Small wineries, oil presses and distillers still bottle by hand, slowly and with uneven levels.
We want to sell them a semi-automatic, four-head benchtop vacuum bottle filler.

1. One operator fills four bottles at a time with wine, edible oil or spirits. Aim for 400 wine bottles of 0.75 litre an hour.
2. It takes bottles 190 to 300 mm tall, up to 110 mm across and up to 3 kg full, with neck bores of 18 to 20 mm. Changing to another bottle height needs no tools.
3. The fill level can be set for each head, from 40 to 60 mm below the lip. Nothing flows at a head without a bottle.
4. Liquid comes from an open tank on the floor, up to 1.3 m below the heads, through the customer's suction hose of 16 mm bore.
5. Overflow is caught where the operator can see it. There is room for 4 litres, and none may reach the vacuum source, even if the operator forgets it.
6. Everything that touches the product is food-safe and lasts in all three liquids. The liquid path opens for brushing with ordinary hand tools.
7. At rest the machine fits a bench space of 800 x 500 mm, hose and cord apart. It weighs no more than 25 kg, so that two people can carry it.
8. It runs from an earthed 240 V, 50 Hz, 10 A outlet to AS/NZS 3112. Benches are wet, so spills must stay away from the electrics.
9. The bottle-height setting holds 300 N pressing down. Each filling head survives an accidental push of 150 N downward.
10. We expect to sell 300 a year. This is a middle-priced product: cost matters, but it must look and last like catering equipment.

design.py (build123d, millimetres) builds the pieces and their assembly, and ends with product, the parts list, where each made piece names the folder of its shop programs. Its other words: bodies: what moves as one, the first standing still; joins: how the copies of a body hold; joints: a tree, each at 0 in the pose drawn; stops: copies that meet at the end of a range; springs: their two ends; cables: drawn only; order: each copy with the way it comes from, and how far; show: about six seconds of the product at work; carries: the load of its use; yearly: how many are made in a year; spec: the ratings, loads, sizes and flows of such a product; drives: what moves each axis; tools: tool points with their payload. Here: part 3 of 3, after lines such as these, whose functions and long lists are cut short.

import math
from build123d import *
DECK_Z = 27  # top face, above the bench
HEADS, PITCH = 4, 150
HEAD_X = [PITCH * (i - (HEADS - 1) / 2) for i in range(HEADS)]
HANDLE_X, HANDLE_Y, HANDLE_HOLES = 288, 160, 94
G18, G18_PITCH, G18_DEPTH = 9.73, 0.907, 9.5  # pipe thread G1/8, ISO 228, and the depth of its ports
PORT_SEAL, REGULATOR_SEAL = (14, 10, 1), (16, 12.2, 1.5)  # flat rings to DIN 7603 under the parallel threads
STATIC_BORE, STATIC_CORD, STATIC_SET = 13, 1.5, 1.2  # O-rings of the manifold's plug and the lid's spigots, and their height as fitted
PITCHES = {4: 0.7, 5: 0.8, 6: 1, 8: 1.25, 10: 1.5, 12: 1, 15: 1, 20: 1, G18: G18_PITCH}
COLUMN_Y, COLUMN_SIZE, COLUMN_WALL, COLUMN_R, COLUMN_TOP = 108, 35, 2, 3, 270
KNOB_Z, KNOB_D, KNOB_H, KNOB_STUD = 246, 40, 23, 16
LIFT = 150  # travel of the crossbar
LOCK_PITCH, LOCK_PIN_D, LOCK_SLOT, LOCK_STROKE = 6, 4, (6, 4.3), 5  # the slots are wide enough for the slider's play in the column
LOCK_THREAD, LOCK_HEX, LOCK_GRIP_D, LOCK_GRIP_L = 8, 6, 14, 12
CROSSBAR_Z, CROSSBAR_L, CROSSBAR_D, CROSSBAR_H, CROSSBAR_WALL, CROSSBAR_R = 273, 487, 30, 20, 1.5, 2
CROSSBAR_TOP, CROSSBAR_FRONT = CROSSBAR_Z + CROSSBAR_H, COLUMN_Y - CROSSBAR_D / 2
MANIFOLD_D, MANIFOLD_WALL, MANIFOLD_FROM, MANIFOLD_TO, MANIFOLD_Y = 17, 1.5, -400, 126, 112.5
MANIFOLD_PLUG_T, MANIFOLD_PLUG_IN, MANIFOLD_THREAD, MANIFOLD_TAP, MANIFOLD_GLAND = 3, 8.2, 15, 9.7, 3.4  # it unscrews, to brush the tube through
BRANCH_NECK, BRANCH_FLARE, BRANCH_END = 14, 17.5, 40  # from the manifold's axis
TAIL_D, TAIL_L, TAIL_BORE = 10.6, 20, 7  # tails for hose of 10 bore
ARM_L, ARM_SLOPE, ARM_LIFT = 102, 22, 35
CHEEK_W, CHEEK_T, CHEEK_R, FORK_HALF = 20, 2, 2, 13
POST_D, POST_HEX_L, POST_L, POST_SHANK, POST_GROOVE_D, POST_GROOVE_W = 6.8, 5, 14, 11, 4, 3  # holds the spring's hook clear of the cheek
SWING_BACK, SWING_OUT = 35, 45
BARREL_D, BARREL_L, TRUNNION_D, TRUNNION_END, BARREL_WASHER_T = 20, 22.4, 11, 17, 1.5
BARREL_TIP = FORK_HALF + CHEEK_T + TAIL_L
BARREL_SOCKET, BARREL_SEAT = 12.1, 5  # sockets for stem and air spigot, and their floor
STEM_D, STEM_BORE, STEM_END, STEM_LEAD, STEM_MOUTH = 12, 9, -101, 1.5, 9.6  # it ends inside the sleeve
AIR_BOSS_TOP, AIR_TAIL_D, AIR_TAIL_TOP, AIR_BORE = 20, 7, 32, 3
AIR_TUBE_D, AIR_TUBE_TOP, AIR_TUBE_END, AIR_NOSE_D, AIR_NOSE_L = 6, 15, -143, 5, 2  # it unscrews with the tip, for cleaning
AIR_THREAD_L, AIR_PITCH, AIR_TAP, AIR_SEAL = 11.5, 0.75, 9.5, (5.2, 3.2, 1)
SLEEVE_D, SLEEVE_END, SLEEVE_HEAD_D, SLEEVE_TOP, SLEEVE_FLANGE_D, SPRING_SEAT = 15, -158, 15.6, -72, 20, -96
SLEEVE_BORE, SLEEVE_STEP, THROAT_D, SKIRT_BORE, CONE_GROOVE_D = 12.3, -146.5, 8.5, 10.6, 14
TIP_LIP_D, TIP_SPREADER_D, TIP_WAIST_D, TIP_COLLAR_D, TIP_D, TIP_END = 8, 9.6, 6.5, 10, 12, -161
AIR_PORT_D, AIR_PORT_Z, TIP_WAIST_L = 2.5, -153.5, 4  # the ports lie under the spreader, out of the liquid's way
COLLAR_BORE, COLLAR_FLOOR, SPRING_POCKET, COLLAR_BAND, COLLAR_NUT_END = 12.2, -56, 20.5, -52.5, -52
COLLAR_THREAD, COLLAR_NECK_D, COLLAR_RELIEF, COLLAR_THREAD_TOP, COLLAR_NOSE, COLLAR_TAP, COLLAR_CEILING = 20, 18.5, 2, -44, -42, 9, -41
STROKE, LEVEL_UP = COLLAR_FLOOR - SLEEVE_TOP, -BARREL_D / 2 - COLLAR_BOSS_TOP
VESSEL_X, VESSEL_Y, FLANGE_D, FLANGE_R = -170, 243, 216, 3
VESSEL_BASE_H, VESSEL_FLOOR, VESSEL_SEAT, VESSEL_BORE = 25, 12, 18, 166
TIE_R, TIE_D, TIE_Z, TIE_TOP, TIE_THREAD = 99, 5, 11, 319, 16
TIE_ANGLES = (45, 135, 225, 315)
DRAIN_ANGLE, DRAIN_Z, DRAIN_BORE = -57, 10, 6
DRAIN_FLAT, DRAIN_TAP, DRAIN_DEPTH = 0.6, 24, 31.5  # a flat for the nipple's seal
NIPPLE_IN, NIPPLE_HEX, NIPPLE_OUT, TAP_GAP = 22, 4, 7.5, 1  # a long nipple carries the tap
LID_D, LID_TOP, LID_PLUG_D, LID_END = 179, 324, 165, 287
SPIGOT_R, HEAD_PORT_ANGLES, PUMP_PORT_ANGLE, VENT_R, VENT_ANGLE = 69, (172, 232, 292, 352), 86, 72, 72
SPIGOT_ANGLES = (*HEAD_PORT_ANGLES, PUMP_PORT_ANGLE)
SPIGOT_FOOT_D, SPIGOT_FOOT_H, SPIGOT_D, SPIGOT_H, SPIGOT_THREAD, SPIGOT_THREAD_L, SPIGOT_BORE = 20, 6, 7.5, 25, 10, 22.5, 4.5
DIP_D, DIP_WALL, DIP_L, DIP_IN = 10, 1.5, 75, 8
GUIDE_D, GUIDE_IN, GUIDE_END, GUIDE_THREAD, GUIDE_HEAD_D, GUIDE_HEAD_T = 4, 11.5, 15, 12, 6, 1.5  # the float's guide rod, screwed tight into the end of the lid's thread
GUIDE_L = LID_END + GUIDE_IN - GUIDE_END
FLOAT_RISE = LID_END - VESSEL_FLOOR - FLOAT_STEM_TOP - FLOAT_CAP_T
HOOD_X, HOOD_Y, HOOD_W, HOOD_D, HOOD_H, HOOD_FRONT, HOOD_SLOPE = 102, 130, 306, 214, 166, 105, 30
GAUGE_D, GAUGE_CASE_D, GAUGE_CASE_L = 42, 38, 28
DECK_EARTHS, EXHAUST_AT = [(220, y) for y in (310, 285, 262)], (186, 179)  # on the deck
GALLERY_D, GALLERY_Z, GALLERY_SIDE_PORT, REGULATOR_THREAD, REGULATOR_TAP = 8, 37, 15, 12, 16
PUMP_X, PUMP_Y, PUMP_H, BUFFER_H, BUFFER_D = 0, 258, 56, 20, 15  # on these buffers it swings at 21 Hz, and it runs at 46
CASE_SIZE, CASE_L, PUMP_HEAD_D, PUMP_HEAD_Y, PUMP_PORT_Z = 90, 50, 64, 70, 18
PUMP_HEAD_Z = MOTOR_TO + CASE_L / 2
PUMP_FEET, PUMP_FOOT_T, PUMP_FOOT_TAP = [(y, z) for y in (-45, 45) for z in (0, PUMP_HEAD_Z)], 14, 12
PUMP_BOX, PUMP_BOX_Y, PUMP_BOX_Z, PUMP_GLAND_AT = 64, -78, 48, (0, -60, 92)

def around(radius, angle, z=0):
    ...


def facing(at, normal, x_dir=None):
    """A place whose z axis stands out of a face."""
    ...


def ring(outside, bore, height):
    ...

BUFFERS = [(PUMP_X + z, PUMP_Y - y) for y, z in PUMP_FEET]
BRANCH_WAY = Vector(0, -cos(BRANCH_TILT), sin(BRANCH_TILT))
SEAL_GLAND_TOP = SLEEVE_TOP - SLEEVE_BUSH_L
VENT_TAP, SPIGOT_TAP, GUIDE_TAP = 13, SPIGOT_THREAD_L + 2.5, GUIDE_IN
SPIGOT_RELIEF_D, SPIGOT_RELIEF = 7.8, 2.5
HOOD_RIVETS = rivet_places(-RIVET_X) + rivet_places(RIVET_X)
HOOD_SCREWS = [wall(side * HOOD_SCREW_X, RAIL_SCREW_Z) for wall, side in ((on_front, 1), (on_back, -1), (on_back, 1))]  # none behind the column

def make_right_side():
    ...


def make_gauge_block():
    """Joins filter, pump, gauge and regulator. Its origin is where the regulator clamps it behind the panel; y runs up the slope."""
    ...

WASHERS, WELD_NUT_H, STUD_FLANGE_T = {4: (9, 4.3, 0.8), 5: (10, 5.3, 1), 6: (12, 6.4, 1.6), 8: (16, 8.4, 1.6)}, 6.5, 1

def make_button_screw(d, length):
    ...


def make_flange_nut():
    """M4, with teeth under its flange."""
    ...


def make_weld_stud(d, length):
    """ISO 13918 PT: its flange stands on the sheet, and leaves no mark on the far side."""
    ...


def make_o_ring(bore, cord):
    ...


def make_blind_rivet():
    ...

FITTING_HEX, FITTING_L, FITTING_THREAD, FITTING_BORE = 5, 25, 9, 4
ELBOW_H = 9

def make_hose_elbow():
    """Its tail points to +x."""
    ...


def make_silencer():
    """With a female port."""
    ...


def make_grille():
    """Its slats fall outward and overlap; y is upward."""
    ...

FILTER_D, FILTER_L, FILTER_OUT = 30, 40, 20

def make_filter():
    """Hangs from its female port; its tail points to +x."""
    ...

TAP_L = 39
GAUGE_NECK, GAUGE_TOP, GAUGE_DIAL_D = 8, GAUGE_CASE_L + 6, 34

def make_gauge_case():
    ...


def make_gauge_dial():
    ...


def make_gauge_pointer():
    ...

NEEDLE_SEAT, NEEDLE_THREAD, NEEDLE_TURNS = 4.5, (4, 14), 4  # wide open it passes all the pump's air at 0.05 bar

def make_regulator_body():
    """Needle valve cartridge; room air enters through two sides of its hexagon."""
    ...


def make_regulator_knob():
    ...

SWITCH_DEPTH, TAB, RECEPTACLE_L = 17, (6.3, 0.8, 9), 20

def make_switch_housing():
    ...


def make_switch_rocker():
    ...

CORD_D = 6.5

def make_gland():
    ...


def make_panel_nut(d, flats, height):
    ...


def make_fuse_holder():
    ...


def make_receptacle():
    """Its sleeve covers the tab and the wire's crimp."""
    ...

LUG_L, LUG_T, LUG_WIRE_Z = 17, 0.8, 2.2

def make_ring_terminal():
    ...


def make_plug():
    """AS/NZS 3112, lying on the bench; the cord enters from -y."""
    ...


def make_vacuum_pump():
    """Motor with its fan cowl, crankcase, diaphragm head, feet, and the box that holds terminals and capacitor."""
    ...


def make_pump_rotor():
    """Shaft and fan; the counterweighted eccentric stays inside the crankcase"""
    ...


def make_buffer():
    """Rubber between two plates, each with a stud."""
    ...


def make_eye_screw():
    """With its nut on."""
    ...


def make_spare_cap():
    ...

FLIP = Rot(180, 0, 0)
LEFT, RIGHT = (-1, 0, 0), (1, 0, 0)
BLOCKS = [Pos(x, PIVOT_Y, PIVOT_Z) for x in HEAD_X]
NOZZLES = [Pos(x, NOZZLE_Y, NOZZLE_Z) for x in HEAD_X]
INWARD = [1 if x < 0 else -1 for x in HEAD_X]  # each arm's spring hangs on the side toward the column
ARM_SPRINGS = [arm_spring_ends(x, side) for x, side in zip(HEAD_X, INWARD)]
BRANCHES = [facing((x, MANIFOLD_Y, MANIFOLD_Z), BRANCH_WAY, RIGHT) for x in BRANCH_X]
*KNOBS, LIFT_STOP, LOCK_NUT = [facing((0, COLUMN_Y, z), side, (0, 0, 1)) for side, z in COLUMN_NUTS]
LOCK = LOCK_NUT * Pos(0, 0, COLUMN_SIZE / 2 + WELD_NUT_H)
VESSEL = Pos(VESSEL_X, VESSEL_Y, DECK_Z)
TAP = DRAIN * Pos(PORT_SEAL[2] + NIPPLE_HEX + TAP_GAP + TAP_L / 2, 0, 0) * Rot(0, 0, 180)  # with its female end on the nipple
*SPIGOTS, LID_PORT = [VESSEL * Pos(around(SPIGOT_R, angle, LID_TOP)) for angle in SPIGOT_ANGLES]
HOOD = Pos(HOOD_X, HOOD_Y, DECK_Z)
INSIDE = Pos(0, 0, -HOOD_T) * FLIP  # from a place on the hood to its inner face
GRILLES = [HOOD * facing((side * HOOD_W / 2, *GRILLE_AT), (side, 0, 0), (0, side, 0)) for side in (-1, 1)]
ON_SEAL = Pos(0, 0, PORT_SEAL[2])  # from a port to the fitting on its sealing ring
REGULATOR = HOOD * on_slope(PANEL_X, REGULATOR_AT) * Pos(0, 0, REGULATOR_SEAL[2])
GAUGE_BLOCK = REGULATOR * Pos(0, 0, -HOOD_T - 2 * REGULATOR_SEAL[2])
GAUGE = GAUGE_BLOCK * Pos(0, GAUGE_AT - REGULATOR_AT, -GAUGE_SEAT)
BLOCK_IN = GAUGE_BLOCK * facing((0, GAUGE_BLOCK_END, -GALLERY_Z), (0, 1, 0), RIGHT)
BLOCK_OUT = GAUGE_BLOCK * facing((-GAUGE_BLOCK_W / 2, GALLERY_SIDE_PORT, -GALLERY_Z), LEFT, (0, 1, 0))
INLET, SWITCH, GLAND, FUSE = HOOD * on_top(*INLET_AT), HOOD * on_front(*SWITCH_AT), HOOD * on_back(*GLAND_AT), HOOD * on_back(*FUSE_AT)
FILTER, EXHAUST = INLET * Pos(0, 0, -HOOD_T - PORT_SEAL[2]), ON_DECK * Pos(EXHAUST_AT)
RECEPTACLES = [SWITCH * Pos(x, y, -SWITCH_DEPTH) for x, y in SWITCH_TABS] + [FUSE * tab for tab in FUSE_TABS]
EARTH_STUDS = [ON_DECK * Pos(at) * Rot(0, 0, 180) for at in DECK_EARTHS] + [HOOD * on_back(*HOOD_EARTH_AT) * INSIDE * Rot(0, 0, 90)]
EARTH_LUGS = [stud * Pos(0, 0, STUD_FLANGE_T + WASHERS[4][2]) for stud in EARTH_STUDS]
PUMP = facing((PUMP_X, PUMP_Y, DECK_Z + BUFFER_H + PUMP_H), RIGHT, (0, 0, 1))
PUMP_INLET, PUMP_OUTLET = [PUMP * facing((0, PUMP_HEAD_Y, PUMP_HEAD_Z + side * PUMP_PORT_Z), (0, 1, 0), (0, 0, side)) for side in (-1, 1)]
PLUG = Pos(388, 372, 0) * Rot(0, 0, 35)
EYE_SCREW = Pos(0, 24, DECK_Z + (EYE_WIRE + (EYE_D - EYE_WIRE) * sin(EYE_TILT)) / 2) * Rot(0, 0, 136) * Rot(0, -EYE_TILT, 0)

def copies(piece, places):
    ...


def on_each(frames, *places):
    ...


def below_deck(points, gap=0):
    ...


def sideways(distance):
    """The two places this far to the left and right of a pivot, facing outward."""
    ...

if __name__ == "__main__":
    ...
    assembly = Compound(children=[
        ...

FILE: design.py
        HOOD * Pos(HOOD_W / 2, 0) * make_right_side(),  # Right side-1
        *copies(make_grille(), GRILLES),  # Grille
        *copies(make_blind_rivet(), on_each([HOOD], *HOOD_RIVETS)),  # Rivet
        *copies(make_button_screw(4, 8), on_each([HOOD], *HOOD_SCREWS)),  # Hood screw
        FILTER * make_filter(),  # Guard filter-1
        GAUGE_BLOCK * make_gauge_block(),  # Gauge block-1
        GAUGE * make_gauge_case(),  # Gauge case-1
        GAUGE * make_gauge_dial(),  # Gauge dial-1
        GAUGE * make_gauge_pointer(),  # Gauge pointer-1
        GAUGE * Pos(0, 0, GAUGE_CASE_L - STATIC_SET / 2) * make_o_ring(GAUGE_CASE_D, STATIC_CORD),  # Gauge seal-1
        REGULATOR * make_regulator_body(),  # Regulator body-1
        REGULATOR * make_regulator_knob(),  # Regulator knob-1
        *copies(ring(*REGULATOR_SEAL), [REGULATOR * FLIP, GAUGE_BLOCK]),  # Regulator seal
        SWITCH * make_switch_housing(),  # Switch housing-1
        SWITCH * make_switch_rocker(),  # Switch rocker-1
        GLAND * make_gland(),  # Gland-1
        GLAND * INSIDE * make_panel_nut(16, 22, 5),  # Gland nut-1
        FUSE * make_fuse_holder(),  # Fuse holder-1
        FUSE * INSIDE * make_panel_nut(12, 14, 3),  # Fuse nut-1
        *copies(make_receptacle(), RECEPTACLES),  # Receptacle
        *copies(make_weld_stud(4, 10), EARTH_STUDS),  # Earth stud
        *copies(ring(*WASHERS[4]), on_each(EARTH_STUDS, Pos(0, 0, STUD_FLANGE_T))),  # Earth washer
        *copies(make_ring_terminal(), EARTH_LUGS),  # Earth terminal
        *copies(make_flange_nut(), on_each(EARTH_LUGS, Pos(0, 0, LUG_T))),  # Earth nut
        PLUG * make_plug(),  # Plug-1
        PUMP * make_vacuum_pump(),  # Vacuum pump-1
        PUMP * make_pump_rotor(),  # Pump rotor-1
        *copies(make_buffer(), [Pos(x, y, DECK_Z) for x, y in BUFFERS]),  # Buffer
        *copies(make_flange_nut(), below_deck(BUFFERS)),  # Buffer nut
        *copies(make_hose_elbow(), [PUMP_INLET, PUMP_OUTLET]),  # Hose elbow
        below_deck([EXHAUST_AT])[0] * make_silencer(),  # Silencer-1
        EYE_SCREW * make_eye_screw(),  # Eye screw-1
        Pos(152, 51, DECK_Z) * make_spare_cap(),  # Spare cap-1
    ])


# ---- The product

EACH_HEAD = range(1, HEADS + 1)
STAINLESS, WETTED, ALUMINIUM, ACETAL = "stainless steel 304", "stainless steel 316", "aluminium 6061-T6", "acetal (POM)"
HARDENED, SILICONE = "stainless steel 420", {"material": "silicone", "finish": "white rubber"}  # clinch nuts for stainless sheet are hardened 400 series
POLISHED, BLACK, CREAM, BLUE, HOSE = "polished stainless steel", "black plastic", "#e8dcb0 plastic", "#0b8fd8 plastic", "#cfd2a0 plastic"


def xyz(point):
    return [round(v, 3) for v in Vector(point)]


def spot(place, *point):
    """A point of a placed piece, in the product's frame."""
    return (place * Pos(*point)).position if point else place.position


def outward(place):
    return xyz(Plane(place).z_dir)


def named(name, *numbers):
    return [f"{name}-{k}" for k in numbers or EACH_HEAD]


def of_head(i, *names):
    return [f"{name}-{i}" for name in names]


def both(i, *names):
    """The left and the right copy on one head."""
    return [f"{name}-{k}" for name in names for k in (2 * i - 1, 2 * i)]


def thread(male, d, start, end, pitch=None):
    start, end = [xyz((0, 0, p) if isinstance(p, (int, float)) else p) for p in (start, end)]
    return {"male": male, "d": d, "pitch": pitch or PITCHES[d], "from": start, "to": end}


def made(name, material, finish=POLISHED, **more):
    return {name: {"folder": name.lower().replace(" ", "_"), "material": material, "finish": finish, **more}}


def standard(size, *names, **more):
    return {name: {"bought": size, "material": STAINLESS, "finish": "stainless steel", **more} for name in names}


def unit(name, bought, material, finish, grams, *threads, **more):
    return {name: {"bought": bought, "material": material, "finish": finish, "grams": grams, **({"threads": list(threads)} if threads else {}), **more}}


def put(names, way, travel=40, **more):
    return {"put": [names] if isinstance(names, str) else names, "from": xyz(way), "travel": travel, **more}


def group(name, first, *steps):
    return {"group": name, "steps": [{"put": [first] if isinstance(first, str) else first}, *steps]}


def cable(d, finish, points, *bodies):
    """A hose or wire through these points. The first points ride on the bodies named, the others on the last of them."""
    points, bodies = [Vector(p) for p in points], bodies or ["frame"]
    legs = [(b - a).normalized() for a, b in zip(points, points[1:])]
    ways = [legs[0], legs[0], *[(a + b).normalized() for a, b in zip(legs[1:-2], legs[2:-1])], legs[-1], legs[-1]]
    return {"d": d, "finish": finish, "through": [[bodies[min(k, len(bodies) - 1)], xyz(p), xyz(way)] for k, (p, way) in enumerate(zip(points, ways))]}


ABOVE, BELOW, FRONT, BACK = (0, 0, 1), (0, 0, -1), (0, -1, 0), (0, 1, 0)
VACUUM_PUMP = ("oil-free diaphragm vacuum pump, 35 l/min, 0.85 bar, balanced, starts against vacuum; fan-cooled motor 240 V 120 W, 2750 rpm, 0.42 N m, IP54, "
               "with capacitor and thermal protector")
KNOB = "star knob 40, M8x16 stud with nylon tip"
PLUNGER = "indexing plunger M8, pin 4 with 5 of travel, stainless, with pull knob"
DRAIN_COCK = "drain cock G1/8, ball type, male to female, stainless 316, with black T handle"
DIAL = "back-entry vacuum gauge 40, -1 to 0 bar, R1/8 taper, chrome bezel"
NEEDLE = "needle valve cartridge M12 x 1 with knob, seat 4.5, vacuum bleed"
ROCKER = "snap-in mains rocker switch, two poles, 250 V 16 A, sealed to IP65, for a 30.2 x 22.2 opening"
CORD_GLAND = "black nylon cable gland with strain relief, M16 x 1.5, for a 6.5 cord"
FLANGE_NUT = "serrated flange nut M4, stainless A2"
SEALING_RING = "flat sealing ring 10 x 14 x 1, food-grade nylon"
FUSE_HOLDER = "sealed panel fuse holder M12, tabs 6.3, with fuse 5 x 20, 2 A slow, 250 V"

PIECES = {
    **made("Deck", STAINLESS), **made("Rim half", STAINLESS), **made("Stiffener", STAINLESS), **made("Front rail", STAINLESS), **made("Rear rail", STAINLESS), **made("Kerb strip", STAINLESS),
    **made("Pad", "rubber NBR", "#3c3c3e rubber"), **made("Stop bar", "HDPE", BLACK),
    **made("Column sole", STAINLESS), **made("Column", STAINLESS), **made("Slider", STAINLESS), **made("Crossbar", STAINLESS), **made("End cap", STAINLESS),
    **made("Spring hanger", STAINLESS), **made("Pivot block", STAINLESS), **made("Pivot bush", "phosphor bronze", "bronze"),
    **made("Manifold", WETTED, threads=[thread(False, MANIFOLD_THREAD, (MANIFOLD_TO - MANIFOLD_GLAND, 0, 0), (MANIFOLD_TO - MANIFOLD_TAP, 0, 0))]),
    **made("Manifold plug", WETTED, threads=[thread(True, MANIFOLD_THREAD, -MANIFOLD_PLUG_IN, -MANIFOLD_GLAND)]), **made("Branch", WETTED),
    **made("Left cheek", STAINLESS), **made("Right cheek", STAINLESS), **made("Arm spring", STAINLESS, "stainless steel"),
    **made("Spring post", "stainless steel 303", "stainless steel", threads=[thread(True, 4, -POST_SHANK, -CHEEK_T)]),
    **made("Barrel", WETTED), **made("Barrel washer", ACETAL, BLACK), **made("Stem", WETTED), **made("Sleeve", WETTED), **made("Tip", WETTED),
    **made("Air spigot", WETTED, threads=[thread(False, AIR_TUBE_D, BARREL_SEAT, BARREL_SEAT + AIR_TAP, AIR_PITCH)]),
    **made("Air tube", WETTED, threads=[thread(True, AIR_TUBE_D, AIR_TUBE_TOP - AIR_NOSE_L, AIR_TUBE_TOP - AIR_THREAD_L, AIR_PITCH)]),
    **made("Collar", ACETAL, BLACK, threads=[thread(True, COLLAR_THREAD, COLLAR_THREAD_TOP, COLLAR_BAND + COLLAR_RELIEF)]),
    **made("Collar nut", ACETAL, BLACK, threads=[thread(False, COLLAR_THREAD, COLLAR_NUT_END, COLLAR_NUT_END + COLLAR_TAP)]),
    **made("Collar ring", "rubber NBR", "black rubber"), **made("Cup", ACETAL, BLACK), **made("Valve spring", STAINLESS, "stainless steel"),
    **made("Cone washer", STAINLESS), **made("Cone", "silicone", "#d9911a rubber"),
    **made("Vessel base", "PP", CREAM, threads=[thread(False, TIE_D, around(TIE_R, a, VESSEL_BASE_H), around(TIE_R, a, VESSEL_BASE_H - TIE_THREAD)) for a in TIE_ANGLES]
           + [thread(False, G18, *[around(FLANGE_D / 2 - DRAIN_FLAT - depth, DRAIN_ANGLE, DRAIN_Z) for depth in (0, DRAIN_TAP)])]),
    **made("Vessel ring", "PP", CREAM), **made("Gasket", "silicone", "white rubber"),
    **made("Tie rod", STAINLESS, threads=[thread(True, TIE_D, 0, TIE_THREAD), thread(True, TIE_D, TIE_TOP - TIE_Z, TIE_TOP - TIE_Z - TIE_THREAD)]),
    **made("Lid", "PP", CREAM, threads=[thread(False, GUIDE_D, LID_END, LID_END + GUIDE_TAP)]
           + [thread(False, SPIGOT_THREAD, around(SPIGOT_R, a, LID_TOP), around(SPIGOT_R, a, LID_TOP - SPIGOT_TAP)) for a in SPIGOT_ANGLES]),
    **made("Lid spigot", ACETAL, CREAM, threads=[thread(True, SPIGOT_THREAD, -SPIGOT_THREAD_L, -SPIGOT_RELIEF)]),
    **made("Dip tube", "PP", CREAM), **made("Duct plug", "PP", CREAM),
    **made("Guide rod", WETTED, threads=[thread(True, GUIDE_D, GUIDE_L, GUIDE_L - GUIDE_THREAD)]),
    **made("Float shell", "PP", BLUE), **made("Float floor", "PP", BLUE), **made("Float stem", WETTED), **made("Float cap", "silicone", "white rubber"),
    **made("Hood", STAINLESS), **made("Left side", STAINLESS), **made("Right side", STAINLESS), **made("Gauge block", ALUMINIUM, "aluminium"),

    **standard("CLINCH M4", "Rail nut", material=HARDENED), **standard("CLINCH M5", "Pad nut", material=HARDENED),
    **standard("ISO7089 M4", "Earth washer"), **standard("ISO7089 M5", "Tie washer"), **standard("ISO7089 M6", "Washer M6"), **standard("ISO7089 M8", "Pivot washer"),
    **standard("NYLON M5", "Vent seal", material="PA6", finish="white plastic"),
    **standard("ISO4032 M4", "Arm nut"), **standard("ISO4032 M5", "Nut M5"), **standard("DIN1587 M5", "Dome nut"),
    **standard("ISO10511 M4", "Spring nut"), **standard("ISO7040 M6", "Nut M6"), **standard("ISO7040 M8", "Pivot nut"),
    **standard("ISO4762 M4x8", "Block screw", "Arm screw"), **standard("ISO4762 M5x8", "Locating screw"), **standard("ISO4762 M5x12", "Bar screw", "Vent screw"),
    **standard("ISO4762 M6x12", "Handle screw"), **standard("ISO4762 M6x20", "Sole screw"), **standard("ISO4762 M8x12", "Lift stop screw"),
    **standard("ISO10642 M5x10", "Pad screw"), **standard("ISO7380 M4x8", "Hood screw"), **standard("ISO4017 M8x45", "Pivot bolt"),
    **standard("ISO4026 M5x5", "Pivot set screw"),
    **standard("ORING 12x1", "Stem seal", material="rubber NBR", finish="black rubber"),  # food grade, for wine and oil, and fitted with food grease
    **standard("ORING 7x1.5", "Tip seal", **SILICONE), **standard("ORING 9x1.5", "Seat seal", **SILICONE),  # 50 Shore A
    **standard("ORING 13x1.5", "Plug seal", "Spigot seal", **SILICONE), **standard("ORING 38x1.5", "Gauge seal", **SILICONE),

    **unit("Weld nut", "hexagon weld nut DIN 929 M8, stainless A2", STAINLESS, "stainless steel", 6, thread(False, 8, 0, WELD_NUT_H)),
    **unit("Lift pin", "slotted spring pin ISO 8752 4 x 30, heavy duty, stainless A2", "stainless spring steel 301", "stainless steel", 1.8),
    **unit("Foot stud", "weld stud M6 x 20, ISO 13918 PT, stainless A2", STAINLESS, "stainless steel", 3.9, thread(True, 6, 2, 20)),
    **unit("Earth stud", "weld stud M4 x 10, ISO 13918 PT, stainless A2", STAINLESS, "stainless steel", 0.9, thread(True, 4, 2, 10)),
    **unit("Earth nut", FLANGE_NUT, STAINLESS, "stainless steel", 1.5, thread(False, 4, 0, 4.6)),
    **unit("Buffer nut", FLANGE_NUT, STAINLESS, "stainless steel", 1.5, thread(False, 4, 0, 4.6)),
    **unit("Sleeve bush", "plain bush 12 x 14 x 20, food-grade acetal", ACETAL, "white plastic", 1.2),
    **unit("Air seal", "flat sealing washer 3.2 x 5.2 x 1, PTFE", "PTFE", "white plastic", 0.03),
    **unit("Port seal", SEALING_RING, "PA6", "white plastic", 0.09), **unit("Drain seal", SEALING_RING, "PA6", "white plastic", 0.09),
    **unit("Regulator seal", "flat sealing ring 12 x 16 x 1.5, nylon", "PA6", BLACK, 0.14),
    **unit("Grille", "snap-in louvre grille for enclosures, IP44, for a 92 x 92 opening", "ABS V0", BLACK, 50),
    **unit("Receptacle", "fully insulated push-on crimp receptacle 6.3 x 0.8", "PA6", "red plastic", 1),
    **unit("Foot", "rubber foot 38 x 25, screw hole M6, 36 kg", "rubber", "black rubber", 28),
    **unit("Handle", "bridge handle, 94 between M6 bushes", "PA6-GF30", BLACK, 55,
           *[thread(False, 6, (0, end * HANDLE_HOLES / 2, 0), (0, end * HANDLE_HOLES / 2, 12)) for end in (-1, 1)]),
    **unit("Star knob", KNOB, "PA6-GF30", BLACK, 16.5), **unit("Knob stud", KNOB, STAINLESS, "stainless steel", 6, thread(True, 8, 0, 2 - KNOB_STUD)),
    **unit("Lock body", PLUNGER, STAINLESS, "stainless steel", 8.5, thread(True, 8, 0, -LOCK_THREAD)), **unit("Lock pin", PLUNGER, STAINLESS, "stainless steel", 16),
    **unit("Gas spring", "stainless gas spring, 60 N extended, rod 6, tube 15, stroke 155, 246 long at the crossbar's lowest", STAINLESS, "stainless steel", 130),
    **unit("Jar", "borosilicate glass tube 180 x 5, cut to length, ends ground flat and edges fire-polished", "borosilicate glass", "clear", 1666),
    **unit("Jar guard", "clear polycarbonate tube 190 x 3, cut to 260", "polycarbonate (PC)", "clear", 550),
    **unit("Suction hose", "food-grade suction hose, wire reinforced, 16 bore", "silicone", "#c9c79a plastic", 28),
    **unit("Hose clip", "worm-drive hose clip 20 to 32, 9 wide", STAINLESS, "stainless steel", 17),
    **unit("Drain tap", DRAIN_COCK, WETTED, "stainless steel", 43, thread(False, G18, (TAP_L / 2, 0, 0), (TAP_L / 2 - 7.5, 0, 0))),
    **unit("Tap handle", DRAIN_COCK, "aluminium", "black paint", 6),
    **unit("Drain nipple", "hexagon bulkhead nipple, G1/8 x 22 to R1/8 taper, stainless 316", WETTED, "stainless steel", 14,
           thread(True, G18, 0, -NIPPLE_IN), thread(True, G18, NIPPLE_HEX, NIPPLE_HEX + NIPPLE_OUT)),
    **unit("Hose fitting", "long-thread hose tail G1/8 x 9, hose 6 mm, nickel-plated brass", "brass", "nickel", 13, thread(True, G18, 0, -FITTING_THREAD)),

    **unit("Hose elbow", "square-bodied elbow hose tail, R1/8 taper, hose 6 mm, brass", "brass", "brass", 18, thread(True, G18, 0, -7)),
    **unit("Silencer", "sintered bronze silencer, G1/8 female", "sintered bronze", "bronze", 12, thread(False, G18, 0, 8.5)),
    **unit("Guard filter", "water-repelling air filter, G1/8 female to hose 6 mm", "PP", "white plastic", 16, thread(False, G18, 0, -9)),
    **unit("Rivet", "stainless blind rivet 3.2 x 6, dome, grip 0.5 to 3", STAINLESS, "stainless steel", 0.6, set=True),
    **unit("Gauge case", DIAL, "brass", "chrome", 70, thread(True, G18, 0, -8)), **unit("Gauge dial", DIAL, "aluminium", "white paint", 1.5),
    **unit("Gauge pointer", DIAL, "aluminium", "black paint", 0.15),
    **unit("Regulator body", NEEDLE, "brass", "nickel", 20, thread(True, REGULATOR_THREAD, 0, -14), thread(False, 6, *NEEDLE_THREAD)),
    **unit("Regulator knob", NEEDLE, "PA6", BLACK, 12, thread(True, 6, NEEDLE_THREAD[0], 16)),
    **unit("Switch housing", ROCKER, "PA6", BLACK, 11.6), **unit("Switch rocker", ROCKER, "PA6", BLACK, 3.9),
    **unit("Gland", CORD_GLAND, "PA6", BLACK, 6.4, thread(True, 16, 0, -8, 1.5)), **unit("Gland nut", "lock nut M16 x 1.5, nylon", "PA6", BLACK, 1.3, thread(False, 16, 0, 5, 1.5)),
    **unit("Fuse holder", FUSE_HOLDER, "PC V0", BLACK, 6, thread(True, 12, 0, -10)), **unit("Fuse nut", "panel nut M12 x 1", "PA6", BLACK, 0.4, thread(False, 12, 0, 3)),
    **unit("Earth terminal", "insulated crimp ring lug for an M4 stud, to 1.5 mm2", "copper", "tin", 0.6),
    **unit("Plug", "mains plug AS/NZS 3112, 250 V 10 A, earthed", "PVC", BLACK, 40),
    **unit("Vacuum pump", VACUUM_PUMP, "aluminium", "grey paint", 3890, *[thread(False, 4, (-PUMP_H, y, z), (PUMP_FOOT_TAP - PUMP_H, y, z)) for y, z in PUMP_FEET],
           *[thread(False, G18, *[(0, PUMP_HEAD_Y - depth, PUMP_HEAD_Z + side * PUMP_PORT_Z) for depth in (0, G18_DEPTH)]) for side in (-1, 1)]),
    **unit("Pump rotor", VACUUM_PUMP, "steel", "steel", 270),
    **unit("Buffer", "anti-vibration rubber bobbin 15 x 20, 40 Shore A, two M4 studs of 10", "rubber", "black rubber", 9,
           thread(True, 4, BUFFER_H, BUFFER_H + 10), thread(True, 4, 0, -10)),  # its plates and studs are steel
    **unit("Eye screw", "eye screw M6 x 38 with nut, eye 19", "mild steel S235", "zinc steel", 36),
    **unit("Spare cap", "blanking cap 36", "PP", BLACK, 3),
}

BODIES = {
    "frame": ["Deck-1"],
    "beam": ["Slider-1", "Crossbar-1", *named("End cap", 1, 2), "Manifold-1", "Manifold plug-1", "Plug seal-1", "Suction hose-1", "Hose clip-1",
             *[name for i in EACH_HEAD for name in of_head(i, "Spring hanger", "Branch", "Pivot block", "Lift pin", "Pivot bolt", "Pivot nut", "Pivot set screw", "Arm spring")
               + both(i, "Block screw", "Pivot bush", "Pivot washer")]],
    "front knob": ["Star knob-1", "Knob stud-1"], "side knob": ["Star knob-2", "Knob stud-2"],
    **{f"arm {i}": of_head(i, "Left cheek", "Right cheek", "Arm screw", "Arm nut", "Spring post", "Spring nut") for i in EACH_HEAD},
    **{f"nozzle {i}": of_head(i, "Barrel", "Air spigot", "Air seal", "Air tube", "Stem", "Tip", "Tip seal", "Seat seal", "Valve spring")
       + both(i, "Barrel washer") for i in EACH_HEAD},
    **{f"collar {i}": of_head(i, "Collar", "Collar ring", "Collar nut") for i in EACH_HEAD},
    **{f"sleeve {i}": of_head(i, "Sleeve", "Sleeve bush", "Stem seal", "Cup", "Cone washer", "Cone") for i in EACH_HEAD},
    "float": ["Float shell-1", "Float floor-1", "Float stem-1", "Float cap-1"],
    "lock": ["Lock pin-1"], "tap": ["Tap handle-1"], "regulator": ["Regulator knob-1"], "rocker": ["Switch rocker-1"], "pointer": ["Gauge pointer-1"],
    "rotor": ["Pump rotor-1"],
}

# The stiffeners are spot welded, the weld nuts projection welded, the studs welded by capacitor discharge, the float hot-plate welded and the lid
# hot-gas welded; the other welds are TIG. The kerb is stitch welded and sealed all round with silicone. Taper threads (gauge, elbows, tap) take
# PTFE tape, and the screws of pads, arms and blocks take thread-locking fluid. None of these is drawn
JOINS = [
    *[[name, "Deck-1", "weld"] for kind in ("Rim half", "Stiffener", "Kerb strip") for name in named(kind, 1, 2)],
    *[[name, "Deck-1", "weld"] for name in ("Front rail-1", "Rear rail-1")],
    *[[name, "Deck-1", "weld"] for name in named("Foot stud") + named("Earth stud", 1, 2, 3)],
    *[[name, "Deck-1", "press"] for name in named("Pad nut")],
    *[[f"Rail nut-{nut}", f"{rail} rail-1", "press"] for nut, rail in ((1, "Front"), (2, "Rear"), (3, "Rear"))],
    *[[name, "Column-1", "weld"] for name in ["Column sole-1", *named("Weld nut")]],
    *[[name, "Crossbar-1", "weld"] for name in ["Slider-1", "Manifold-1", *named("End cap", 1, 2), *named("Spring hanger")]],
    *[[name, "Manifold-1", "weld"] for name in named("Branch")],
    ["Hose clip-1", "Suction hose-1", "clamp"], ["Suction hose-1", "Manifold-1", "clamp"],
    *[of_head(i, a, b) + [how] for i in EACH_HEAD for a, b, how in (
        ("Lift pin", "Pivot block", "press"), ("Stem", "Barrel", "weld"), ("Air spigot", "Barrel", "weld"), ("Tip", "Air tube", "weld"),
        ("Sleeve bush", "Sleeve", "press"), ("Cone", "Sleeve", "press"))],
    ["Vessel base-1", "Deck-1", "rests"], ["Jar guard-1", "Vessel base-1", "rests"], ["Lid-1", "Gasket-3", "rests"], ["Gasket-3", "Vessel ring-1", "rests"],
    *[[name, "Lid-1", "weld"] for name in ["Duct plug-1", *named("Dip tube")]],
    ["Float shell-1", "Float floor-1", "weld"], *[[name, "Float stem-1", "press"] for name in ("Float shell-1", "Float cap-1")],
    ["Earth stud-4", "Hood-1", "weld"], ["Switch housing-1", "Hood-1", "snap"], ["Grille-1", "Left side-1", "snap"], ["Grille-2", "Right side-1", "snap"],
    *[[name, "Switch housing-1", "press"] for name in named("Receptacle")], *[[name, "Fuse holder-1", "press"] for name in named("Receptacle", 5, 6)],
    ["Eye screw-1", "Deck-1", "rests"], ["Spare cap-1", "Deck-1", "rests"],
]


def joint(name, kind, on, moves, at, axis, span=None, **more):
    return {"name": name, "type": kind, "on": on, "moves": moves, "at": xyz(at), "axis": xyz(axis), **({"range": list(span)} if span else {}), **more}


JOINTS = [
    *[joint(name, "screw", "frame", name, spot(knob), outward(knob), (0, 8 * 360), pitch=PITCHES[8], comes_out=True) for name, knob in zip(("front knob", "side knob"), KNOBS)],
    joint("lock", "slide", "frame", "lock", spot(LOCK), outward(LOCK), (0, LOCK_STROKE), holds_by=["Lock pin-1", "Lock body-1"]),
    joint("height", "slide", "frame", "beam", (0, COLUMN_Y, KNOB_Z), ABOVE, (0, LIFT), holds_by=["Knob stud-2", "Slider-1"],
          after={"front knob": 180, "side knob": 180, "lock": LOCK_STROKE}),
    *[each for i, block, nozzle in zip(EACH_HEAD, BLOCKS, NOZZLES) for each in (
        joint(f"arm {i}", "hinge", "beam", f"arm {i}", spot(block), LEFT, (0, ARM_LIFT)),
        joint(f"swing {i}", "hinge", f"arm {i}", f"nozzle {i}", spot(nozzle), LEFT, (-SWING_BACK, SWING_OUT), holds_by="hand", after={f"arm {i}": 15}),
        joint(f"level {i}", "slide", f"nozzle {i}", f"collar {i}", spot(nozzle, 0, 0, COLLAR_BAND), ABOVE, (-STROKE, LEVEL_UP), holds_by=of_head(i, "Collar ring", "Stem")),
        joint(f"valve {i}", "slide", f"nozzle {i}", f"sleeve {i}", spot(nozzle, 0, 0, SEAL_GLAND_TOP), ABOVE, (0, STROKE + LEVEL_UP), after={f"level {i}": LEVEL_UP}))],
    joint("float", "slide", "frame", "float", spot(VESSEL, 0, 0, VESSEL_BASE_H), ABOVE, (0, FLOAT_RISE), holds_by="load"),
    joint("tap", "hinge", "frame", "tap", spot(TAP), BELOW, (0, 90), holds_by=["Tap handle-1", "Drain tap-1"]),
    joint("regulator", "screw", "frame", "regulator", spot(REGULATOR), outward(REGULATOR), (0, NEEDLE_TURNS * 360), pitch=PITCHES[6]),
    joint("switch", "hinge", "frame", "rocker", spot(SWITCH, 0, 0, 1.1), LEFT, (0, 16), holds_by=["Switch rocker-1", "Switch housing-1"]),
    joint("gauge", "hinge", "frame", "pointer", spot(GAUGE, 0, 0, GAUGE_TOP), outward(GAUGE), (0, 270), holds_by="load"),
    joint("pump", "hinge", "frame", "rotor", spot(PUMP), RIGHT),
]

STOPS = [{"joint": name, "at": at, "between": between} for name, at, between in (
    ("height", 0, ["Slider-1", "Column sole-1"]), ("height", LIFT, ["Slider-1", "Lift stop screw-1"]),
    ("float", 0, ["Float shell-1", "Vessel base-1"]), ("float", FLOAT_RISE, ["Float cap-1", "Lid-1"]),
    *[stop for i in EACH_HEAD for stop in (
        (f"arm {i}", 0, of_head(i, "Left cheek", "Spring hanger")), (f"arm {i}", ARM_LIFT, of_head(i, "Left cheek", "Lift pin")),
        (f"valve {i}", 0, of_head(i, "Sleeve", "Seat seal")), (f"valve {i}", STROKE + LEVEL_UP, of_head(i, "Sleeve", "Collar")),
        (f"level {i}", -STROKE, of_head(i, "Collar", "Sleeve")), (f"level {i}", LEVEL_UP, of_head(i, "Collar nut", "Barrel")))])]

SPRINGS = [each for i, nozzle, (low, high) in zip(EACH_HEAD, NOZZLES, ARM_SPRINGS) for each in (
    {"copy": f"Arm spring-{i}", "from": ["beam", xyz(low)], "to": [f"arm {i}", xyz(high)]},
    {"copy": f"Valve spring-{i}", "from": [f"sleeve {i}", xyz(spot(nozzle, 0, 0, SPRING_SEAT))], "to": [f"collar {i}", xyz(spot(nozzle, 0, 0, COLLAR_FLOOR))]})] + [
    {"copy": "Gas spring-1", "from": ["frame", xyz((0, COLUMN_Y, DECK_Z))], "to": ["beam", xyz((0, COLUMN_Y, CROSSBAR_Z))]}]

AIR_HOSE_D, LIQUID_HOSE_D, WIRE_D = 9, 14, 2  # hoses of 6 and 10 bore, pushed over their tails; they are drawn solid
AIR_ARCHES = [
    [(-212, 30, 354), (-203, 100, 383), (-197, 170, 412), (-205, 222, 436)],
    [(-58, 24, 372), (-46, 80, 426), (-92, 135, 452), (-175, 177, 430)],
    [(73, 20, 378), (44, 74, 442), (-20, 127, 462), (-112, 170, 431)],
    [(206, 15, 362), (177, 37, 382), (130, 82, 356), (60, 146, 359), (-50, 221, 412)],
]
PUMP_ARCH = [(-148, 307, 415), (-84, 308, 444), (-18, 310, 408), (4, 312, 335), (-2, 313, 260)]
LIQUID_ARCH = [(-105, 28, 303), (-76, 10, 285)]  # from the head's middle
# Slack that lets the hood be lifted clear of the pump; all of it hangs above the kerb
HOSE_LOOP = [(141, 175, 118), (122, 154, 107), (102, 143, 79), (72, 139, 56), (46, 148, 58), (35, 163, 76), (46, 175, 96)]
PUMP_LEAD = [(156, 318, 98), (196, 298, 80), (192, 262, 66), (188, 236, 68), (201, 212, 78), (201, 200, 79)]
CORD_EARTH = [(212, 316, 156), (186, 290, 142), (162, 250, 118), (154, 246, 76), (158, 290, 52), (180, 309, 40)]
HOOD_EARTH = [(198, 332, 124), (182, 318, 122), (170, 282, 100), (166, 254, 68), (172, 272, 48), (186, 284, 37)]
PUMP_EARTH = [(206, 186, 66), (216, 192, 54), (204, 220, 48), (184, 244, 46), (186, 258, 37)]


def tail(place, root, tip):
    return [spot(place, 0, 0, root), spot(place, 0, 0, tip)]


def fitting_tail(place):
    return tail(place, FITTING_HEX, FITTING_L)


def elbow_tail(place):
    return [spot(place, x, 0, ELBOW_H) for x in (7, FITTING_L)]


def lead(place, x, y, z, way):
    """The straight end of a wire, from its terminal outward."""
    return [spot(place, x, y, z), spot(place, *(Vector(x, y, z) + Vector(way) * 4))]


def wire(colour, start, points, end):
    return cable(WIRE_D, f"{colour} plastic", [*start, *points, *end[::-1]])


def on_tab(k):
    """Through a receptacle: four on the rocker, and then two on the fuse holder."""
    return tail(RECEPTACLES[k], -TAB[2], -RECEPTACLE_L - 3)


def earth_lug(k):
    return lead(EARTH_LUGS[k], LUG_L, 0, LUG_WIRE_Z, RIGHT)


def cord_core(angle):
    return lead(GLAND, *around(1.5, angle, -8), BELOW)


def pump_core(angle):
    return lead(facing(PUMP_LEAD[-1], FRONT, RIGHT), *around(1.5, angle), ABOVE)


HOSES = [
    *[cable(AIR_HOSE_D, HOSE, tail(nozzle, AIR_BOSS_TOP, AIR_TAIL_TOP) + arch + tail(spigot, SPIGOT_H, SPIGOT_FOOT_H), *[f"nozzle {i}"] * 2, f"arm {i}", "beam", "frame")
      for i, nozzle, arch, spigot in zip(EACH_HEAD, NOZZLES, AIR_ARCHES, SPIGOTS)],
    *[cable(LIQUID_HOSE_D, HOSE, tail(branch, BRANCH_END, BRANCH_END + TAIL_L) + [Vector(x, 0, 0) + p for p in LIQUID_ARCH]
            + tail(nozzle * sideways(0)[0], BARREL_TIP, TRUNNION_END), *["beam"] * 3, f"arm {i}")
      for i, x, branch, nozzle in zip(EACH_HEAD, HEAD_X, BRANCHES, NOZZLES)],
    cable(AIR_HOSE_D, HOSE, tail(LID_PORT, SPIGOT_FOOT_H, SPIGOT_H) + PUMP_ARCH + fitting_tail(INLET * ON_SEAL)[::-1]),
    cable(AIR_HOSE_D, HOSE, [spot(FILTER, x, 0, -FILTER_OUT) for x in (FILTER_D / 2 + 2, FILTER_D / 2 - 2 + FITTING_L)]
          + [(110, 309, 174), (174, 302, 179)] + fitting_tail(BLOCK_IN * ON_SEAL)[::-1]),
    cable(AIR_HOSE_D, HOSE, fitting_tail(BLOCK_OUT * ON_SEAL) + HOSE_LOOP + elbow_tail(PUMP_INLET)[::-1]),
    cable(AIR_HOSE_D, HOSE, elbow_tail(PUMP_OUTLET) + [(179, 179, 93)] + fitting_tail(EXHAUST)[::-1]),  # the pump's damp air leaves under the deck
]

CORD = [(246, 400, 164), (290, 425, 110), (330, 440, 20), (375, 400, 3.3), (412, 318, 3.3), (440, 280, 3.3), (458, 298, 3.3), (425, 328, 12)]
WIRES = [
    cable(CORD_D, "black rubber", tail(GLAND, -8, 25) + CORD + [spot(PLUG, 0, y, 18) for y in (-15, 0)]),
    wire("brown", cord_core(180), [(220, 305, 158), (217, 278, 146), (220, 278, 130)], on_tab(4)),
    wire("brown", on_tab(5), [(231, 250, 110), (226, 196, 88)], on_tab(3)),
    wire("blue", cord_core(60), [(236, 300, 152), (226, 246, 120), (205, 196, 91)], on_tab(2)),
    cable(CORD_D, "black rubber", lead(PUMP, *PUMP_GLAND_AT, ABOVE) + PUMP_LEAD),
    wire("brown", pump_core(90), [(207, 183, 77)], on_tab(1)),
    wire("blue", pump_core(210), [(201, 184, 76)], on_tab(0)),
    wire("green", cord_core(300), CORD_EARTH, earth_lug(0)),
    wire("green", earth_lug(3), HOOD_EARTH, earth_lug(1)),
    wire("green", pump_core(330), PUMP_EARTH, earth_lug(2)),
]


def head_steps(i):
    """One filling head, complete on its pivot block."""
    spring_side = Vector(INWARD[i - 1], 0, 0)
    one = lambda *names: of_head(i, *names)
    return [
        group(f"tip {i}", one("Tip"), put(one("Air tube"), ABOVE, 15), put(one("Seat seal"), ABOVE, 180), put(one("Tip seal"), ABOVE, 180)),
        group(f"sleeve {i}", one("Sleeve"), put(one("Stem seal"), ABOVE, 30), put(one("Sleeve bush"), ABOVE, 30), put(one("Cup"), BELOW, 80),
              put(one("Cone washer"), BELOW, 50), put(one("Cone"), BELOW, 50)),
        group(f"collar {i}", one("Collar"), put(one("Collar ring"), ABOVE, 15), put(one("Collar nut"), ABOVE, 20)),
        group(f"nozzle {i}", one("Barrel"), put(one("Air spigot"), ABOVE, 15), put(one("Stem"), BELOW, 15), put(one("Air seal"), BELOW, 125),
              put(f"@collar {i}", BELOW, 75), put(one("Valve spring"), BELOW, 55), put(f"@sleeve {i}", BELOW, 40), put(f"@tip {i}", BELOW, 180),
              put(both(i, "Barrel washer")[0], LEFT), put(both(i, "Barrel washer")[1], RIGHT)),
        group(f"left cheek {i}", one("Left cheek"), put(both(i, "Pivot bush")[0], RIGHT, 10)),
        group(f"right cheek {i}", one("Right cheek"), put(both(i, "Pivot bush")[1], LEFT, 10)),
        group(f"arm {i}", f"@nozzle {i}", put(f"@left cheek {i}", LEFT), put(f"@right cheek {i}", RIGHT), put(one("Arm screw"), -spring_side, 20),
              put(one("Arm nut"), spring_side, 20), put(one("Spring post"), spring_side, 20), put(one("Spring nut"), -spring_side, 20)),
        group(f"head {i}", one("Pivot block"), put(one("Lift pin"), RIGHT), put(f"@arm {i}", FRONT, 60), put(both(i, "Pivot washer")[0], LEFT, 10),
              put(both(i, "Pivot washer")[1], RIGHT, 10), put(one("Pivot bolt"), RIGHT, 50), put(one("Pivot nut"), LEFT, 15), put(one("Pivot set screw"), FRONT, 8)),
    ]


SLOPE = outward(REGULATOR)
ORDER = [
    {"put": ["Deck-1"]},
    put(named("Foot stud"), BELOW), put(named("Earth stud", 1, 2, 3), ABOVE), put(named("Pad nut"), BELOW),
    put("Rim half-1", BELOW), put("Rim half-2", BELOW), put(named("Stiffener", 1, 2), BELOW),
    group("front rail", "Front rail-1", put("Rail nut-1", BACK)), group("rear rail", "Rear rail-1", put(named("Rail nut", 2, 3), FRONT)),
    put("@front rail", ABOVE), put("@rear rail", ABOVE), put(named("Kerb strip", 1, 2), ABOVE),
    put(named("Foot"), BELOW), put(named("Washer M6"), BELOW), put(named("Nut M6"), BELOW), put(named("Pad"), ABOVE), put(named("Pad screw"), ABOVE),
    put(named("Handle", 1, 2), ABOVE), put(named("Handle screw"), BELOW), put(named("Locating screw", 1, 2), ABOVE), put(named("Nut M5", 1, 2), BELOW),

    group("pump", ["Vacuum pump-1", "Pump rotor-1"], put(named("Buffer"), BELOW), put(named("Hose elbow", 1, 2), FRONT)),
    put("@pump", ABOVE), put(named("Buffer nut"), BELOW), put("Hose fitting-4", ABOVE), put("Silencer-1", BELOW),
    *[put(named(kind, 1, 2, 3), ABOVE) for kind in ("Earth washer", "Earth terminal", "Earth nut")],

    group("gauge block", "Gauge block-1", put("Port seal-2", outward(BLOCK_IN), 15), put("Hose fitting-2", outward(BLOCK_IN), 15),
          put("Port seal-3", LEFT, 15), put("Hose fitting-3", LEFT, 15)),
    group("hood", "Hood-1", *[put(f"Earth {kind}-4", FRONT) for kind in ("stud", "washer", "terminal", "nut")],
          put("Regulator seal-2", -Vector(SLOPE), 20), put("@gauge block", -Vector(SLOPE), 20), put("Regulator seal-1", SLOPE), put(["Regulator body-1", "Regulator knob-1"], SLOPE),
          put("Gauge seal-1", SLOPE), put(["Gauge case-1", "Gauge dial-1", "Gauge pointer-1"], SLOPE, 45),
          put("Port seal-1", ABOVE), put("Hose fitting-1", ABOVE), put("Port seal-4", BELOW, 15), put("Guard filter-1", BELOW, 15),
          put(["Switch housing-1", "Switch rocker-1"], FRONT), put("Gland-1", BACK), put("Gland nut-1", FRONT, 15), put("Fuse holder-1", BACK, 45), put("Fuse nut-1", FRONT),
          put(named("Receptacle"), BACK, 12), put(named("Receptacle", 5, 6), FRONT, 12),
          put("Left side-1", LEFT), put("Right side-1", RIGHT), put("Grille-1", LEFT), put("Grille-2", RIGHT),
          put(named("Rivet", 1, 6), FRONT, 15), put(named("Rivet", 2, 3, 7, 8), SLOPE, 15), put(named("Rivet", 4, 5, 9, 10), BACK, 15)),
    put("@hood", ABOVE, 140), put("Hood screw-1", FRONT, 15), put(named("Hood screw", 2, 3), BACK, 15), put("Plug-1", ABOVE),
    put("Stop bar-1", ABOVE), put(named("Bar screw"), BELOW),

    group("column", "Column sole-1", put("Column-1", ABOVE), put("Weld nut-1", FRONT), put("Weld nut-2", RIGHT), put("Weld nut-3", BACK), put("Weld nut-4", LEFT)),
    put("@column", ABOVE), put(named("Sole screw", 1, 2), ABOVE), put(named("Washer M6", 5, 6), BELOW), put(named("Nut M6", 5, 6), BELOW),
    put("Gas spring-1", ABOVE, 250),
    *[step for i in EACH_HEAD for step in head_steps(i)],
    group("manifold", "Manifold-1", put(named("Branch"), BRANCH_WAY)), group("plug", "Manifold plug-1", put("Plug seal-1", LEFT, 10)),
    group("beam", "Crossbar-1", put("Slider-1", BELOW), put("End cap-1", LEFT), put("End cap-2", RIGHT), put(named("Spring hanger"), FRONT), put("@manifold", ABOVE),
          put("@plug", RIGHT, 15), *[put(f"@head {i}", ABOVE, 200) for i in EACH_HEAD], put(named("Block screw", *range(1, 2 * HEADS + 1)), BELOW),
          put(named("Arm spring", 1, 2), RIGHT), put(named("Arm spring", 3, 4), LEFT),
          put("Suction hose-1", LEFT), put("Hose clip-1", LEFT, 70)),
    put("@beam", ABOVE, 250), put("Lift stop screw-1", BACK, 15), put(["Lock body-1", "Lock pin-1"], LEFT, 25), put(["Star knob-1", "Knob stud-1"], FRONT, 20),
    {"put": ["Star knob-2", "Knob stud-2"], "path": [[11, 0, 0], [0, 60, 0]]},

    group("float", "Float shell-1", put("Float floor-1", BELOW), put("Float stem-1", ABOVE), put("Float cap-1", ABOVE), put("Guide rod-1", BELOW, 290)),
    group("lid", "Lid-1", put("Duct plug-1", around(1, PUMP_PORT_ANGLE), 15), put(named("Dip tube"), BELOW),
          *[put(named(kind, 1, 2, 3, 4, 5), ABOVE) for kind in ("Spigot seal", "Lid spigot")], put("Vent seal-1", ABOVE), put("Vent screw-1", ABOVE), put("@float", BELOW)),
    group("vessel", "Vessel base-1", *[put(names, around(1, DRAIN_ANGLE), 30) for names in ("Drain seal-1", "Drain nipple-1", ["Drain tap-1", "Tap handle-1"])],
          put(named("Tie rod"), ABOVE), put("Gasket-1", ABOVE, 310), put("Jar-1", ABOVE, 310), put("Jar guard-1", ABOVE, 310), put("Gasket-2", ABOVE), put("Vessel ring-1", ABOVE),
          put(named("Tie washer"), ABOVE), put(named("Dome nut"), ABOVE), put("Gasket-3", ABOVE), put("@lid", ABOVE, 320)),
    {"put": ["@vessel"], "path": [[0, 0, 8], [0, 260, 0]]},
    put("Eye screw-1", ABOVE), put("Spare cap-1", ABOVE),
]


def flow(medium, inlet, outlet, bore, **valve):
    return {"of": medium, "bar": 0.6, "in": xyz(inlet), "out": xyz(outlet), "bore": bore, **valve}


IN_SLEEVE = spot(NOZZLES[0], STEM_BORE / 2, 0, STEM_END - 7)  # between the stem's end and the valve's throat
FLOWS = [
    flow("water", spot(NOZZLES[0], -TRUNNION_END, 0, 0), IN_SLEEVE, 1.2, open={"valve 1": 0}),
    flow("water", IN_SLEEVE, spot(NOZZLES[0], (TIP_WAIST_D + SKIRT_BORE) / 4, 0, AIR_PORT_Z), 1.2, open={"valve 1": STROKE}, shut={"valve 1": 0}),
    flow("air", spot(NOZZLES[0], 0, 0, AIR_TAIL_TOP - 1), spot(NOZZLES[0], 0, SLEEVE_D / 2 + 2, AIR_PORT_Z), 2, open={"valve 1": STROKE}, shut={"valve 1": 0}),
    flow("air", spot(SPIGOTS[0], 0, 0, LID_END - DIP_L - LID_TOP), spot(LID_PORT, 0, 0, -SPIGOT_TAP - 1), 3, open={"float": 0}, shut={"float": FLOAT_RISE}),
]


def all_heads(**moves):
    return {f"{name} {i}": value for name, value in moves.items() for i in EACH_HEAD}


product = {
    "name": "Four-head benchtop vacuum bottle filler",
    "yearly": 300,
    "pieces": PIECES,
    "bodies": BODIES,
    "joins": JOINS,
    "joints": JOINTS,
    "stops": STOPS,
    "springs": SPRINGS,
    "drives": [{"joint": "pump", "by": ["Vacuum pump-1", "Pump rotor-1"], "rated": 0.42, "peak": 0.75, "speed": 16500}],
    "tools": [{"on": f"Tip-{i}", "at": xyz(spot(nozzle, 0, 0, TIP_END)), "payload_kg": 0} for i, nozzle in zip(EACH_HEAD, NOZZLES)],  # the pads carry the bottles
    # One rail: 240 V, 50 Hz from the 10 A plug; the motor takes 0.9 A, and 3 A as it starts. All cores are 0.75 mm2.
    # Live (brown): cord, gland, 2 A slow fuse, the rocker's right pole, the pump's sheathed lead. Neutral (blue): cord, the rocker's left pole, the pump's lead.
    # The supply goes to the rocker's two middle tabs, and the pump to the two lower ones.
    # Earth (green): the cord, the hood and the pump's lead each have a stud of their own on the deck. The capacitor is inside the pump's terminal box.
    # The rocker is the only stop and cuts both poles. The gauge and the float are mechanical; there is no brake, encoder or board.
    "cables": HOSES + WIRES,
    "order": ORDER,
    "show": [
        {"move": {"front knob": 180, "side knob": 180, "lock": LOCK_STROKE}, "seconds": 0.4},
        {"move": {"height": 13 * LOCK_PITCH}, "seconds": 1},
        {"move": {"front knob": 0, "side knob": 0, "lock": 0, "switch": 16, **all_heads(level=15)}, "seconds": 0.4},
        {"move": {"pump": 720, "gauge": 160, "regulator": 180, **all_heads(swing=30)}, "seconds": 0.8},
        {"move": {"pump": 1440, **all_heads(arm=25, valve=STROKE + 15, swing=-25)}, "seconds": 1.1},
        {"move": {"pump": 2880, "float": 110}, "seconds": 1.3, "steady": True},
        {"move": {"pump": 3600, **all_heads(arm=0, valve=0, swing=0)}, "seconds": 1},
    ],
    "carries": [{"on": named("Pad"), "newtons": 120}],
    "spec": {"grams": 22000, "volts": 240, "watts": 120, "flows": FLOWS,
             "loads": [{"on": "Crossbar-1", "newtons": 300, "way": [0, 0, -1], "at": [0, COLUMN_Y, CROSSBAR_TOP]},
                       {"joint": "arm 4", "newtons": 150}]},
}
